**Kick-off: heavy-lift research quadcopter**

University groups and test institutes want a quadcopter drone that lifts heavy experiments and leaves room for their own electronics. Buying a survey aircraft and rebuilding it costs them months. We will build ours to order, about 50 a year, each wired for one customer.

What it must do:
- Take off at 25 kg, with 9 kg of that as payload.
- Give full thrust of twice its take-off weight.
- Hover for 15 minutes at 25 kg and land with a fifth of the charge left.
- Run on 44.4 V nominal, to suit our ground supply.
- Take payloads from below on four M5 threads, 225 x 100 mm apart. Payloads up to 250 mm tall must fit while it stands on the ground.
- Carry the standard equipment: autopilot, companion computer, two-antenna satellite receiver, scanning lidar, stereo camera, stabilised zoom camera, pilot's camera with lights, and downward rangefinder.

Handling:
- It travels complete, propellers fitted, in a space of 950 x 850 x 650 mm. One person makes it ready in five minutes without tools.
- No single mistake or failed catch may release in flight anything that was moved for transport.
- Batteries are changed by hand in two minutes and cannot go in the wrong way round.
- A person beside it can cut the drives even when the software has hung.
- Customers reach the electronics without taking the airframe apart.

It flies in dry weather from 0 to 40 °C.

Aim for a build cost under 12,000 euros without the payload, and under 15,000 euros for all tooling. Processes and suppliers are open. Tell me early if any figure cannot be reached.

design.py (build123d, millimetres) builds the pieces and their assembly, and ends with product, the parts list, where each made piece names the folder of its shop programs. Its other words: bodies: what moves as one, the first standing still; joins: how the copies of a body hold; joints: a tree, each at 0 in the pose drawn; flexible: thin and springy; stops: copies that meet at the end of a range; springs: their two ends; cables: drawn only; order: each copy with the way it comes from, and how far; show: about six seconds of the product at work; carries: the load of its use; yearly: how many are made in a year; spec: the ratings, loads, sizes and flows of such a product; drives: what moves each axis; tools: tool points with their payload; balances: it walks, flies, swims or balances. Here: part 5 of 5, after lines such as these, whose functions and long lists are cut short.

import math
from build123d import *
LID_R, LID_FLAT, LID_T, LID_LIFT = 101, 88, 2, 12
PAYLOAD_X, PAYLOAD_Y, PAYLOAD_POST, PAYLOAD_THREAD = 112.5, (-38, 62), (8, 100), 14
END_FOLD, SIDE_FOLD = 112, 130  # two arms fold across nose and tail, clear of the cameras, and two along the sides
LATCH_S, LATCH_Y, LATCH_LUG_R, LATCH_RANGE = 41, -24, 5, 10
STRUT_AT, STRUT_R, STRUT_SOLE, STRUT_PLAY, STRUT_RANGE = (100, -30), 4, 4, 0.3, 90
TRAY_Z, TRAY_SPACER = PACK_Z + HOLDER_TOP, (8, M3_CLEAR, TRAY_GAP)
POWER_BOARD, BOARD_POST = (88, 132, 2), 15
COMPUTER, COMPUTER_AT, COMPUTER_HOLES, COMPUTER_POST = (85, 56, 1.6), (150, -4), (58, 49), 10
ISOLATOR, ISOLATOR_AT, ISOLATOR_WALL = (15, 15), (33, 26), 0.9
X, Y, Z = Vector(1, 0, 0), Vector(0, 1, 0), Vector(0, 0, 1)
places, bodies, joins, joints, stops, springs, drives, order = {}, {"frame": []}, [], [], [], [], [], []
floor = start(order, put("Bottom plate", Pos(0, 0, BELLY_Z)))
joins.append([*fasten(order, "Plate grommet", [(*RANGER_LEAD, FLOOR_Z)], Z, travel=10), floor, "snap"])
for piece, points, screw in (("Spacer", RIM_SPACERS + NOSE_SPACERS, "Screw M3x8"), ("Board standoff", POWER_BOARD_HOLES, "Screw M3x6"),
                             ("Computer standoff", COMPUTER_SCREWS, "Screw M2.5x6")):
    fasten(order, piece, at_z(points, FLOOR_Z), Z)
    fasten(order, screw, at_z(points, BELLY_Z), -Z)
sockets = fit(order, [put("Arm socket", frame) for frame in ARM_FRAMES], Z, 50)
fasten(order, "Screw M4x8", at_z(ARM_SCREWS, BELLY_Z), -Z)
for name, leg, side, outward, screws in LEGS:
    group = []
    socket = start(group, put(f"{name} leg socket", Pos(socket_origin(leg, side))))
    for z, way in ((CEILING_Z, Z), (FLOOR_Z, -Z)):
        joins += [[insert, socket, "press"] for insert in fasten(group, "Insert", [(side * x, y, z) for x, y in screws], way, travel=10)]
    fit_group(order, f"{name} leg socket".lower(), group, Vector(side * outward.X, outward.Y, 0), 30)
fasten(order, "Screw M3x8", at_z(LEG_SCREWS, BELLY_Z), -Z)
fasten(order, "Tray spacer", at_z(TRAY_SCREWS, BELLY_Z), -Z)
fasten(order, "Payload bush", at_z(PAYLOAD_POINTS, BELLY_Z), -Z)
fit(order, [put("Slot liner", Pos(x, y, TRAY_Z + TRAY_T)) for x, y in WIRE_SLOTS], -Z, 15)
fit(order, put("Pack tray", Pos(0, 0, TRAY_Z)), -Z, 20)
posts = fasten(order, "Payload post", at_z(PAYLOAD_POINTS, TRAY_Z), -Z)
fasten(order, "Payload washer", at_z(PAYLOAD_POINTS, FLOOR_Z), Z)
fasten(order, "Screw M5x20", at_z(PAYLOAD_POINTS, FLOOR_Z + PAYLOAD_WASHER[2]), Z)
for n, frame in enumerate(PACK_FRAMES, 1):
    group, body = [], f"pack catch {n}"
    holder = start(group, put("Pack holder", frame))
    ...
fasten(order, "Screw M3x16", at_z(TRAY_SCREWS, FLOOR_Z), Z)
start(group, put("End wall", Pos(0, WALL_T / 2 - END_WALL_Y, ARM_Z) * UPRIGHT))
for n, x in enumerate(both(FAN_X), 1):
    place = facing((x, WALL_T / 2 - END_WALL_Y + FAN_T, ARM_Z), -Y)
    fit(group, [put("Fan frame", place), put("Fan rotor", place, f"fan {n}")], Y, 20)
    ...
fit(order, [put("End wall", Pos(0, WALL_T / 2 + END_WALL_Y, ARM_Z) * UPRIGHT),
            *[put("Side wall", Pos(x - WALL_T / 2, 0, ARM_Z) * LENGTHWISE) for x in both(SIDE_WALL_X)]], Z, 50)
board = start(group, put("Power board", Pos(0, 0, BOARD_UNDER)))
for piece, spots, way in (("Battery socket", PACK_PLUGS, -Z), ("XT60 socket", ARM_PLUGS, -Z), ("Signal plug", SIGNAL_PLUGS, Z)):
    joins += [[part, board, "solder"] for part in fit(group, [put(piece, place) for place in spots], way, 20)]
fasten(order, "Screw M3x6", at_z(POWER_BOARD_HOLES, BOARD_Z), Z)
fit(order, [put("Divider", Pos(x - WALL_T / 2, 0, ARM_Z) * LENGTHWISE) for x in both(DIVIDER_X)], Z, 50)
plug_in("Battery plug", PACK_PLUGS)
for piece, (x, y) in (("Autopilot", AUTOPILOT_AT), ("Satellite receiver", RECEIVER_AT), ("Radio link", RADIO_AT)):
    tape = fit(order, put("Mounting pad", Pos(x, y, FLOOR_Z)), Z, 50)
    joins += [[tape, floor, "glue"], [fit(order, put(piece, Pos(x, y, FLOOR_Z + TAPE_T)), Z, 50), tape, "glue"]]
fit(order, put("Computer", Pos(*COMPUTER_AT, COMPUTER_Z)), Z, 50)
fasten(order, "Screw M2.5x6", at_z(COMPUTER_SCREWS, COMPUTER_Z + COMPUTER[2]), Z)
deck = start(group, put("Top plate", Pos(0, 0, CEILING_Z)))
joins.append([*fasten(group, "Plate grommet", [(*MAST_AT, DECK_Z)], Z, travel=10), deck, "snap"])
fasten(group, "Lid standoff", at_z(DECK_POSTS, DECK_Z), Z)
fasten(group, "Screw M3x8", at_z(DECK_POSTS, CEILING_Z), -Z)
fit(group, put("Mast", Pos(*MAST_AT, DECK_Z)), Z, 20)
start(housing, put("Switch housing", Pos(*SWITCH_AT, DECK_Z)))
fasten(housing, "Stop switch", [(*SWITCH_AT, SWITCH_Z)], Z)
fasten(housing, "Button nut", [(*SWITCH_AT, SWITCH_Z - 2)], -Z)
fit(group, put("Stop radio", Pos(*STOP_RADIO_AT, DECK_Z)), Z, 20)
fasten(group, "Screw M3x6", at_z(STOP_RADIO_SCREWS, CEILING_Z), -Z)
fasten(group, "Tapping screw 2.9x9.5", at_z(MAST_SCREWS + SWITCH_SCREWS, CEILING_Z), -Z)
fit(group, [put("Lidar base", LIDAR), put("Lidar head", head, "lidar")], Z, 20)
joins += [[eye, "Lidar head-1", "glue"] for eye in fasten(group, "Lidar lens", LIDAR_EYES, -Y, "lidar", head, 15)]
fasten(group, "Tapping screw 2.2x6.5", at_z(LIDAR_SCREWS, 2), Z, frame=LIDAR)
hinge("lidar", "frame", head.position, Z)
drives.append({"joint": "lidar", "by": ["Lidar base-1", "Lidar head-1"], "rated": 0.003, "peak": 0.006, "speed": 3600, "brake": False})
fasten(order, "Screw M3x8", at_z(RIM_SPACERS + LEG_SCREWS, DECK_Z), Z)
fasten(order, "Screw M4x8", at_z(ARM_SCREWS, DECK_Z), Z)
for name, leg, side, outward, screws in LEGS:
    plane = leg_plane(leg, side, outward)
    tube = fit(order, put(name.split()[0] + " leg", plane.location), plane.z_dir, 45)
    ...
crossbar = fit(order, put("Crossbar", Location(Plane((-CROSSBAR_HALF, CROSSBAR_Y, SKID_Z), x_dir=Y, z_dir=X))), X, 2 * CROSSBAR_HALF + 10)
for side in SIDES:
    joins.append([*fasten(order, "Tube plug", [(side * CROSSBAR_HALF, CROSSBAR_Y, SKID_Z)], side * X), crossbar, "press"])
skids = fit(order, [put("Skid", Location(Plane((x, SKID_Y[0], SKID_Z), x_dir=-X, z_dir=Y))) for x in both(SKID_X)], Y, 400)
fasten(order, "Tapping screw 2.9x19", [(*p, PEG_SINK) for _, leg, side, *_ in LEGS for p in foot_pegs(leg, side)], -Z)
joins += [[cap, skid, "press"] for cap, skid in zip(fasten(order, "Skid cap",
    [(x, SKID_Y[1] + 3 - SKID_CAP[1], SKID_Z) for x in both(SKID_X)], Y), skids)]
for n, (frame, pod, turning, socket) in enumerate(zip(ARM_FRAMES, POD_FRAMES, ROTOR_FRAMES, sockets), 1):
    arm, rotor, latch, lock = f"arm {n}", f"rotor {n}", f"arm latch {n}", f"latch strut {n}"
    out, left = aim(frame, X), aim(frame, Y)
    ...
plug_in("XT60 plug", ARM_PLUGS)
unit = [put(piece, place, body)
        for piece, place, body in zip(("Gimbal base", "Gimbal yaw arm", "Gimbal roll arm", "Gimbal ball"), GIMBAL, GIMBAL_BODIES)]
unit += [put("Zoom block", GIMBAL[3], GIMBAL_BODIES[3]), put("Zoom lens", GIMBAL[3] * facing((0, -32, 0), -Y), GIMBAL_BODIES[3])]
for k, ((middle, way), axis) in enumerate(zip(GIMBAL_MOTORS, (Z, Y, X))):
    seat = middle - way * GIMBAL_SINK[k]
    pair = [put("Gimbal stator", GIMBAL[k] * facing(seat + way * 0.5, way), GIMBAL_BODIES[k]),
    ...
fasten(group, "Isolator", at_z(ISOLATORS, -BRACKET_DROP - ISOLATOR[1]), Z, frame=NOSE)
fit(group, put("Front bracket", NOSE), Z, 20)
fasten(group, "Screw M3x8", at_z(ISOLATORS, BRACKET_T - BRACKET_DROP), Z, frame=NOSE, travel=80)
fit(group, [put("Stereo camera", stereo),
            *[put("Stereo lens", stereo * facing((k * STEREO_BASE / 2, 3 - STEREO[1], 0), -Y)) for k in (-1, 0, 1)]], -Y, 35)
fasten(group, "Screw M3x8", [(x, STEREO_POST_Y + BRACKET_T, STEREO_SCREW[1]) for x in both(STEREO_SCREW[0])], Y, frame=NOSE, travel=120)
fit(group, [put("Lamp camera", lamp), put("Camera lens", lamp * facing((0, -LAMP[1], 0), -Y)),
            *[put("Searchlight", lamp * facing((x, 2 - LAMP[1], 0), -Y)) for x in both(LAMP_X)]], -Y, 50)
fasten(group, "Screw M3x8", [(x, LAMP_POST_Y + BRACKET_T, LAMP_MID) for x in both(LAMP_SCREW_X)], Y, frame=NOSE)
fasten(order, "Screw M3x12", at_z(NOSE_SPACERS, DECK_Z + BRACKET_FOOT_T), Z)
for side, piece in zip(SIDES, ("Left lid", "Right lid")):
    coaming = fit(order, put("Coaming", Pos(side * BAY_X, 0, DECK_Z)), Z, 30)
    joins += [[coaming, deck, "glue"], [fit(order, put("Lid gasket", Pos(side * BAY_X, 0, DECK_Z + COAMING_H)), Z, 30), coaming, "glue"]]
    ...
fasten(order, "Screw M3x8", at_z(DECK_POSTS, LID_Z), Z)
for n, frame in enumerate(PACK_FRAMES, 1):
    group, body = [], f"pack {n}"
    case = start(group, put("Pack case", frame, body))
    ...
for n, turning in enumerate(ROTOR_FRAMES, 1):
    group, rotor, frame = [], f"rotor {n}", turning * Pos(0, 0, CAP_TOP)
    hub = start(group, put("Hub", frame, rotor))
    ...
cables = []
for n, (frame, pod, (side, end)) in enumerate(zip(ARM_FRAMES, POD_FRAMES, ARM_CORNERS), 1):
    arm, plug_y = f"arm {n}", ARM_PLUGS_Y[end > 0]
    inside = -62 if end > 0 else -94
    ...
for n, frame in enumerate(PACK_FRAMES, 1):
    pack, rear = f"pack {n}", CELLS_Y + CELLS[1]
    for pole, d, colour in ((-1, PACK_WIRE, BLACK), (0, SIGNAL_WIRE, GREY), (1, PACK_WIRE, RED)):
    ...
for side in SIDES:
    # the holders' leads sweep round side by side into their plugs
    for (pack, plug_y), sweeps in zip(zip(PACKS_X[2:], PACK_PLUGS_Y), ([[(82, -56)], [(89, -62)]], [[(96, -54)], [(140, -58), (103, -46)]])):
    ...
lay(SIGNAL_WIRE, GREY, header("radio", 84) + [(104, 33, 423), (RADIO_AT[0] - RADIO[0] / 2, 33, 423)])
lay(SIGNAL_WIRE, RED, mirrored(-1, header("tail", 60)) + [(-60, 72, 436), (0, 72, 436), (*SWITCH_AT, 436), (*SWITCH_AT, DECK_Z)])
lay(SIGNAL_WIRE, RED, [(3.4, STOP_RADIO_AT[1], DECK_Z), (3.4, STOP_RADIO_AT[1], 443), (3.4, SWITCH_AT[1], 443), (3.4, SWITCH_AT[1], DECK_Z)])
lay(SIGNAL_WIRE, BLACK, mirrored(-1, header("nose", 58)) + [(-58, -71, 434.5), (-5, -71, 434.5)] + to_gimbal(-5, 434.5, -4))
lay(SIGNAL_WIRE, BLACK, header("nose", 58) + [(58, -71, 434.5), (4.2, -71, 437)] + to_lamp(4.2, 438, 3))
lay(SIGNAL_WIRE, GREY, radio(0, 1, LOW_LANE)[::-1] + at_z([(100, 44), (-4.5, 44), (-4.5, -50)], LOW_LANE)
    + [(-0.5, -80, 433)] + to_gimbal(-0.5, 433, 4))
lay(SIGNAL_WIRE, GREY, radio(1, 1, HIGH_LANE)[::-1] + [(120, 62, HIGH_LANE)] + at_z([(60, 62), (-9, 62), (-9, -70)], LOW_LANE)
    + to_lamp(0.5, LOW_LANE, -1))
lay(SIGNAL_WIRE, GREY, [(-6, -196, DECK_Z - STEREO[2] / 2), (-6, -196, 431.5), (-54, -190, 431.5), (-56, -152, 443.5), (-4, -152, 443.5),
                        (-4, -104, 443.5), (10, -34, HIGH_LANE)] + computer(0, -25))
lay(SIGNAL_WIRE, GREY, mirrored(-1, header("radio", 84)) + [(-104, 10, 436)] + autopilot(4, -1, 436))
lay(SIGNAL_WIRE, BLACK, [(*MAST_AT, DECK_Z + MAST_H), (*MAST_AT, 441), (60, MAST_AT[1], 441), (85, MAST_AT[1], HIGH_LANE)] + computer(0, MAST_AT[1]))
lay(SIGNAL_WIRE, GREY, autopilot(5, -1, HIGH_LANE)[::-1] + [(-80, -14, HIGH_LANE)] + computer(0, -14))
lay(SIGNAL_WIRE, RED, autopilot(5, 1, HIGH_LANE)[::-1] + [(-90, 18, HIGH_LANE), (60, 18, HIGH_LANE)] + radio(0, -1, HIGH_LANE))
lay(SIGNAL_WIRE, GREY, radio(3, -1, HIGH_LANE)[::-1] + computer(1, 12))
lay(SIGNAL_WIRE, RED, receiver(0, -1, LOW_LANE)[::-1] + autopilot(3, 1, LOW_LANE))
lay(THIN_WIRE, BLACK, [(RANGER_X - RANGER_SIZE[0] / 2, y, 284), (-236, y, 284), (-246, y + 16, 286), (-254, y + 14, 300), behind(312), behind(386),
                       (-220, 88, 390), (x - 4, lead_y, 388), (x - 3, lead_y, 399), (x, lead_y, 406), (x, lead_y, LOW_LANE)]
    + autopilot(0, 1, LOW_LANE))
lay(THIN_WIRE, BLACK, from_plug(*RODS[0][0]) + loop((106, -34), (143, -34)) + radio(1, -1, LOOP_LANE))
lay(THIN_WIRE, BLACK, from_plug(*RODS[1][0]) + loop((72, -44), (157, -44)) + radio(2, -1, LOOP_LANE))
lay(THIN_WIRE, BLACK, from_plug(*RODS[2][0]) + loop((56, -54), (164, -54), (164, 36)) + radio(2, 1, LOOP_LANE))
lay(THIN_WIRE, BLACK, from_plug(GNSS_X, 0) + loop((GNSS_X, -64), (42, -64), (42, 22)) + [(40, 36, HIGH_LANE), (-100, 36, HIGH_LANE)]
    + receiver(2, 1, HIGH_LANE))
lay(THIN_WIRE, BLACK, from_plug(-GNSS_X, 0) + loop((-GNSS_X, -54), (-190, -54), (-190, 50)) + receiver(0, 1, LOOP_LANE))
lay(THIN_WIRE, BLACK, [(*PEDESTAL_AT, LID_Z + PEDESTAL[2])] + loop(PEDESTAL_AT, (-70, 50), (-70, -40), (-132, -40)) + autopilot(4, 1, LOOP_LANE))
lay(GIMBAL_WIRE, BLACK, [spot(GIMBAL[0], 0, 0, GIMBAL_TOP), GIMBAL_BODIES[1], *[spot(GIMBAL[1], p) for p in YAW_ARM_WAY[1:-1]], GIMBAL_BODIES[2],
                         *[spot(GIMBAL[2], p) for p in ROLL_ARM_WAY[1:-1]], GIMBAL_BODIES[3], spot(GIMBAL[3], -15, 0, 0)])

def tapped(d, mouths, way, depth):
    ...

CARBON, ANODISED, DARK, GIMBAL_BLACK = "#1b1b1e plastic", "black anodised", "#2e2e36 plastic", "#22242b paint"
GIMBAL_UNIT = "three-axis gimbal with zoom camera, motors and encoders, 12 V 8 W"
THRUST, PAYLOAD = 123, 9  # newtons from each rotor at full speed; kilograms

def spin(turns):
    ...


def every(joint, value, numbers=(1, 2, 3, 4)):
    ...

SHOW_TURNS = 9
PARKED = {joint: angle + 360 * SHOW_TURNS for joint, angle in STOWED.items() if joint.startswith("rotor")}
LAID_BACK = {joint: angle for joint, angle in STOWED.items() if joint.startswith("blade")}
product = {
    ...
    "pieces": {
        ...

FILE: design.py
        "Zoom block": {"bought": GIMBAL_UNIT, "material": "camera module", "finish": "dark grey plastic", "grams": 95},
        "Zoom lens": {"bought": GIMBAL_UNIT, "material": "glass", "finish": "#46504c plastic", "grams": 4},
        "Gimbal stator": {"bought": GIMBAL_UNIT, "material": "electrical steel and copper", "finish": "copper", "grams": 24},
        "Gimbal rotor": {"bought": GIMBAL_UNIT, "material": "steel and neodymium", "finish": "nickel", "grams": 12},
        "Isolator": {"bought": "hollow silicone gimbal isolator 15 x 15, 1.2 N/mm, M3 stud and tapped hole",
                     "material": "silicone rubber bonded to steel", "finish": "black rubber", "grams": 3,
                     "threads": [{"male": True, "d": 3, "pitch": 0.5, "from": [0, 0, 0], "to": [0, 0, -4]},
                                 *tapped(3, [(0, 0, ISOLATOR[1])], -Z, 5)]},
        "Lid standoff": {"bought": "hexagon standoff M3 x 12, female-female, 5.5 across flats, brass", "material": "brass", "finish": "brass",
                         "grams": 2.1, "threads": tapped(3, [(0, 0, 0)], Z, LID_LIFT / 2) + tapped(3, [(0, 0, LID_LIFT)], -Z, LID_LIFT / 2)},
        "Board standoff": {"bought": "hexagon standoff M3 x 15, female-female, 5.5 across flats, brass", "material": "brass", "finish": "brass",
                           "grams": 2.6, "threads": tapped(3, [(0, 0, 0)], Z, BOARD_POST / 2) + tapped(3, [(0, 0, BOARD_POST)], -Z, BOARD_POST / 2)},
        "Computer standoff": {"bought": "hexagon standoff M2.5 x 10, female-female, 5 across flats, brass", "material": "brass", "finish": "brass",
                              "grams": 1.5, "threads": tapped(2.5, [(0, 0, 0)], Z, COMPUTER_POST / 2) + tapped(2.5, [(0, 0, COMPUTER_POST)], -Z,
                                  COMPUTER_POST / 2)},
        "Payload post": {"bought": "hexagon standoff M5 x 100, female-female, 8 across flats, aluminium", "material": "aluminium", "finish": ANODISED,
                         "grams": 13.5,
                         "threads": tapped(5, [(0, 0, 0)], Z, PAYLOAD_THREAD) + tapped(5, [(0, 0, PAYLOAD_POST[1])], -Z, PAYLOAD_THREAD)},
        "Payload washer": {"bought": "large or penny washer ISO7093 M5, 15 x 1, zinc steel", "material": "steel", "finish": "zinc steel",
                           "grams": 1.2},
        "Screw M2.5x6": {"bought": "ISO7380 M2.5x6", "finish": "stainless steel"},
        "Screw M2.5x10": {"bought": "ISO7380 M2.5x10", "finish": "blackened steel"},
        "Screw M3x6": {"bought": "ISO7380 M3x6", "finish": "stainless steel"},
        "Screw M3x8": {"bought": "ISO7380 M3x8", "finish": "stainless steel"},
        "Screw M3x12": {"bought": "ISO7380 M3x12", "finish": "stainless steel"},
        "Screw M3x16": {"bought": "ISO7380 M3x16", "finish": "stainless steel"},
        "Screw M4x8": {"bought": "ISO7380 M4x8", "finish": "stainless steel"},
        "Screw M4x25": {"bought": "ISO7380 M4x25", "finish": "blackened steel"},
        "Screw M5x20": {"bought": "ISO7380 M5x20", "finish": "blackened steel"},
        "Cap screw M3x14": {"bought": "ISO4762 M3x14", "finish": "blackened steel"},
        "Key screw": {"bought": "ISO7380 M3x4", "finish": "blackened steel"},
        "Cap screw M4x16": {"bought": "ISO4762 M4x16", "finish": "blackened steel"},
        "Cap screw M4x30": {"bought": "ISO4762 M4x30", "finish": "blackened steel"},
        "Tapping screw 2.2x6.5": {"bought": "TAPPING 2.2x6.5", "finish": "blackened steel"},
        "Tapping screw 2.2x16": {"bought": "TAPPING 2.2x16", "finish": "blackened steel"},
        "Tapping screw 2.9x9.5": {"bought": "TAPPING 2.9x9.5", "finish": "blackened steel"},
        "Tapping screw 2.9x19": {"bought": "TAPPING 2.9x19", "finish": "stainless steel"},
        "Tapping screw 2.9x25": {"bought": "TAPPING 2.9x25", "finish": "stainless steel"},
        "Fan screw": {"bought": "ISO7380 M3x16", "finish": "blackened steel"},
        "Lock nut": {"bought": "ISO10511 M3", "finish": "stainless steel"},
        "Latch nut": {"bought": "ISO10511 M4", "finish": "stainless steel"},
        "Hinge nut": {"bought": "ISO4035 M5", "finish": "stainless steel"},
        "Insert": {"bought": "INSERT M3x6"},
        "Strut pin": {"bought": "hardened dowel pin 3 m6 x 20, steel, ISO 8734", "material": "hardened steel, 60 HRC", "finish": "ground steel",
                      "grams": 1.1},
    },
    "bodies": bodies,
    "joins": joins,
    "joints": joints,
    "stops": stops,
    "springs": springs,
    "drives": drives,
    "cables": cables,
    "order": order,
    "balances": True,
    "tools": [{"on": posts[0], "at": [0, sum(PAYLOAD_Y) / 2, TRAY_Z - PAYLOAD_POST[1]], "payload_kg": PAYLOAD}],
    "carries": [{"on": posts, "newtons": round(9.81 * PAYLOAD)}],
    "show": [
        {"move": {"gimbal roll": 45, "gimbal yaw": -17, "gimbal pitch": -18, **spin(1)}, "seconds": 0.8},
        {"light": True, "move": {"gimbal yaw": -70, "gimbal pitch": 20, **spin(4)}, "seconds": 1.1, "steady": True},
        {"move": {"gimbal yaw": 60, "gimbal pitch": 70, **spin(7.5)}, "seconds": 1.3, "steady": True},
        {"move": {"gimbal roll": 0, "gimbal yaw": 0, "gimbal pitch": 0, **spin(SHOW_TURNS), **PARKED}, "seconds": 1},
        {"move": LAID_BACK | every("latch strut", STRUT_RANGE), "seconds": 0.6},
        {"move": every("arm latch", LATCH_RANGE), "seconds": 0.2},
        {"move": every("arm", END_FOLD, (1, 2)), "seconds": 0.8},
        {"move": every("arm", SIDE_FOLD, (3, 4)), "seconds": 0.8}],
    "spec": {
        "grams": 16000,
        "volts": 44.4,
        "loads": [{"on": "Bell cap-1", "newtons": THRUST, "way": [0, 0, 1]}]},
}
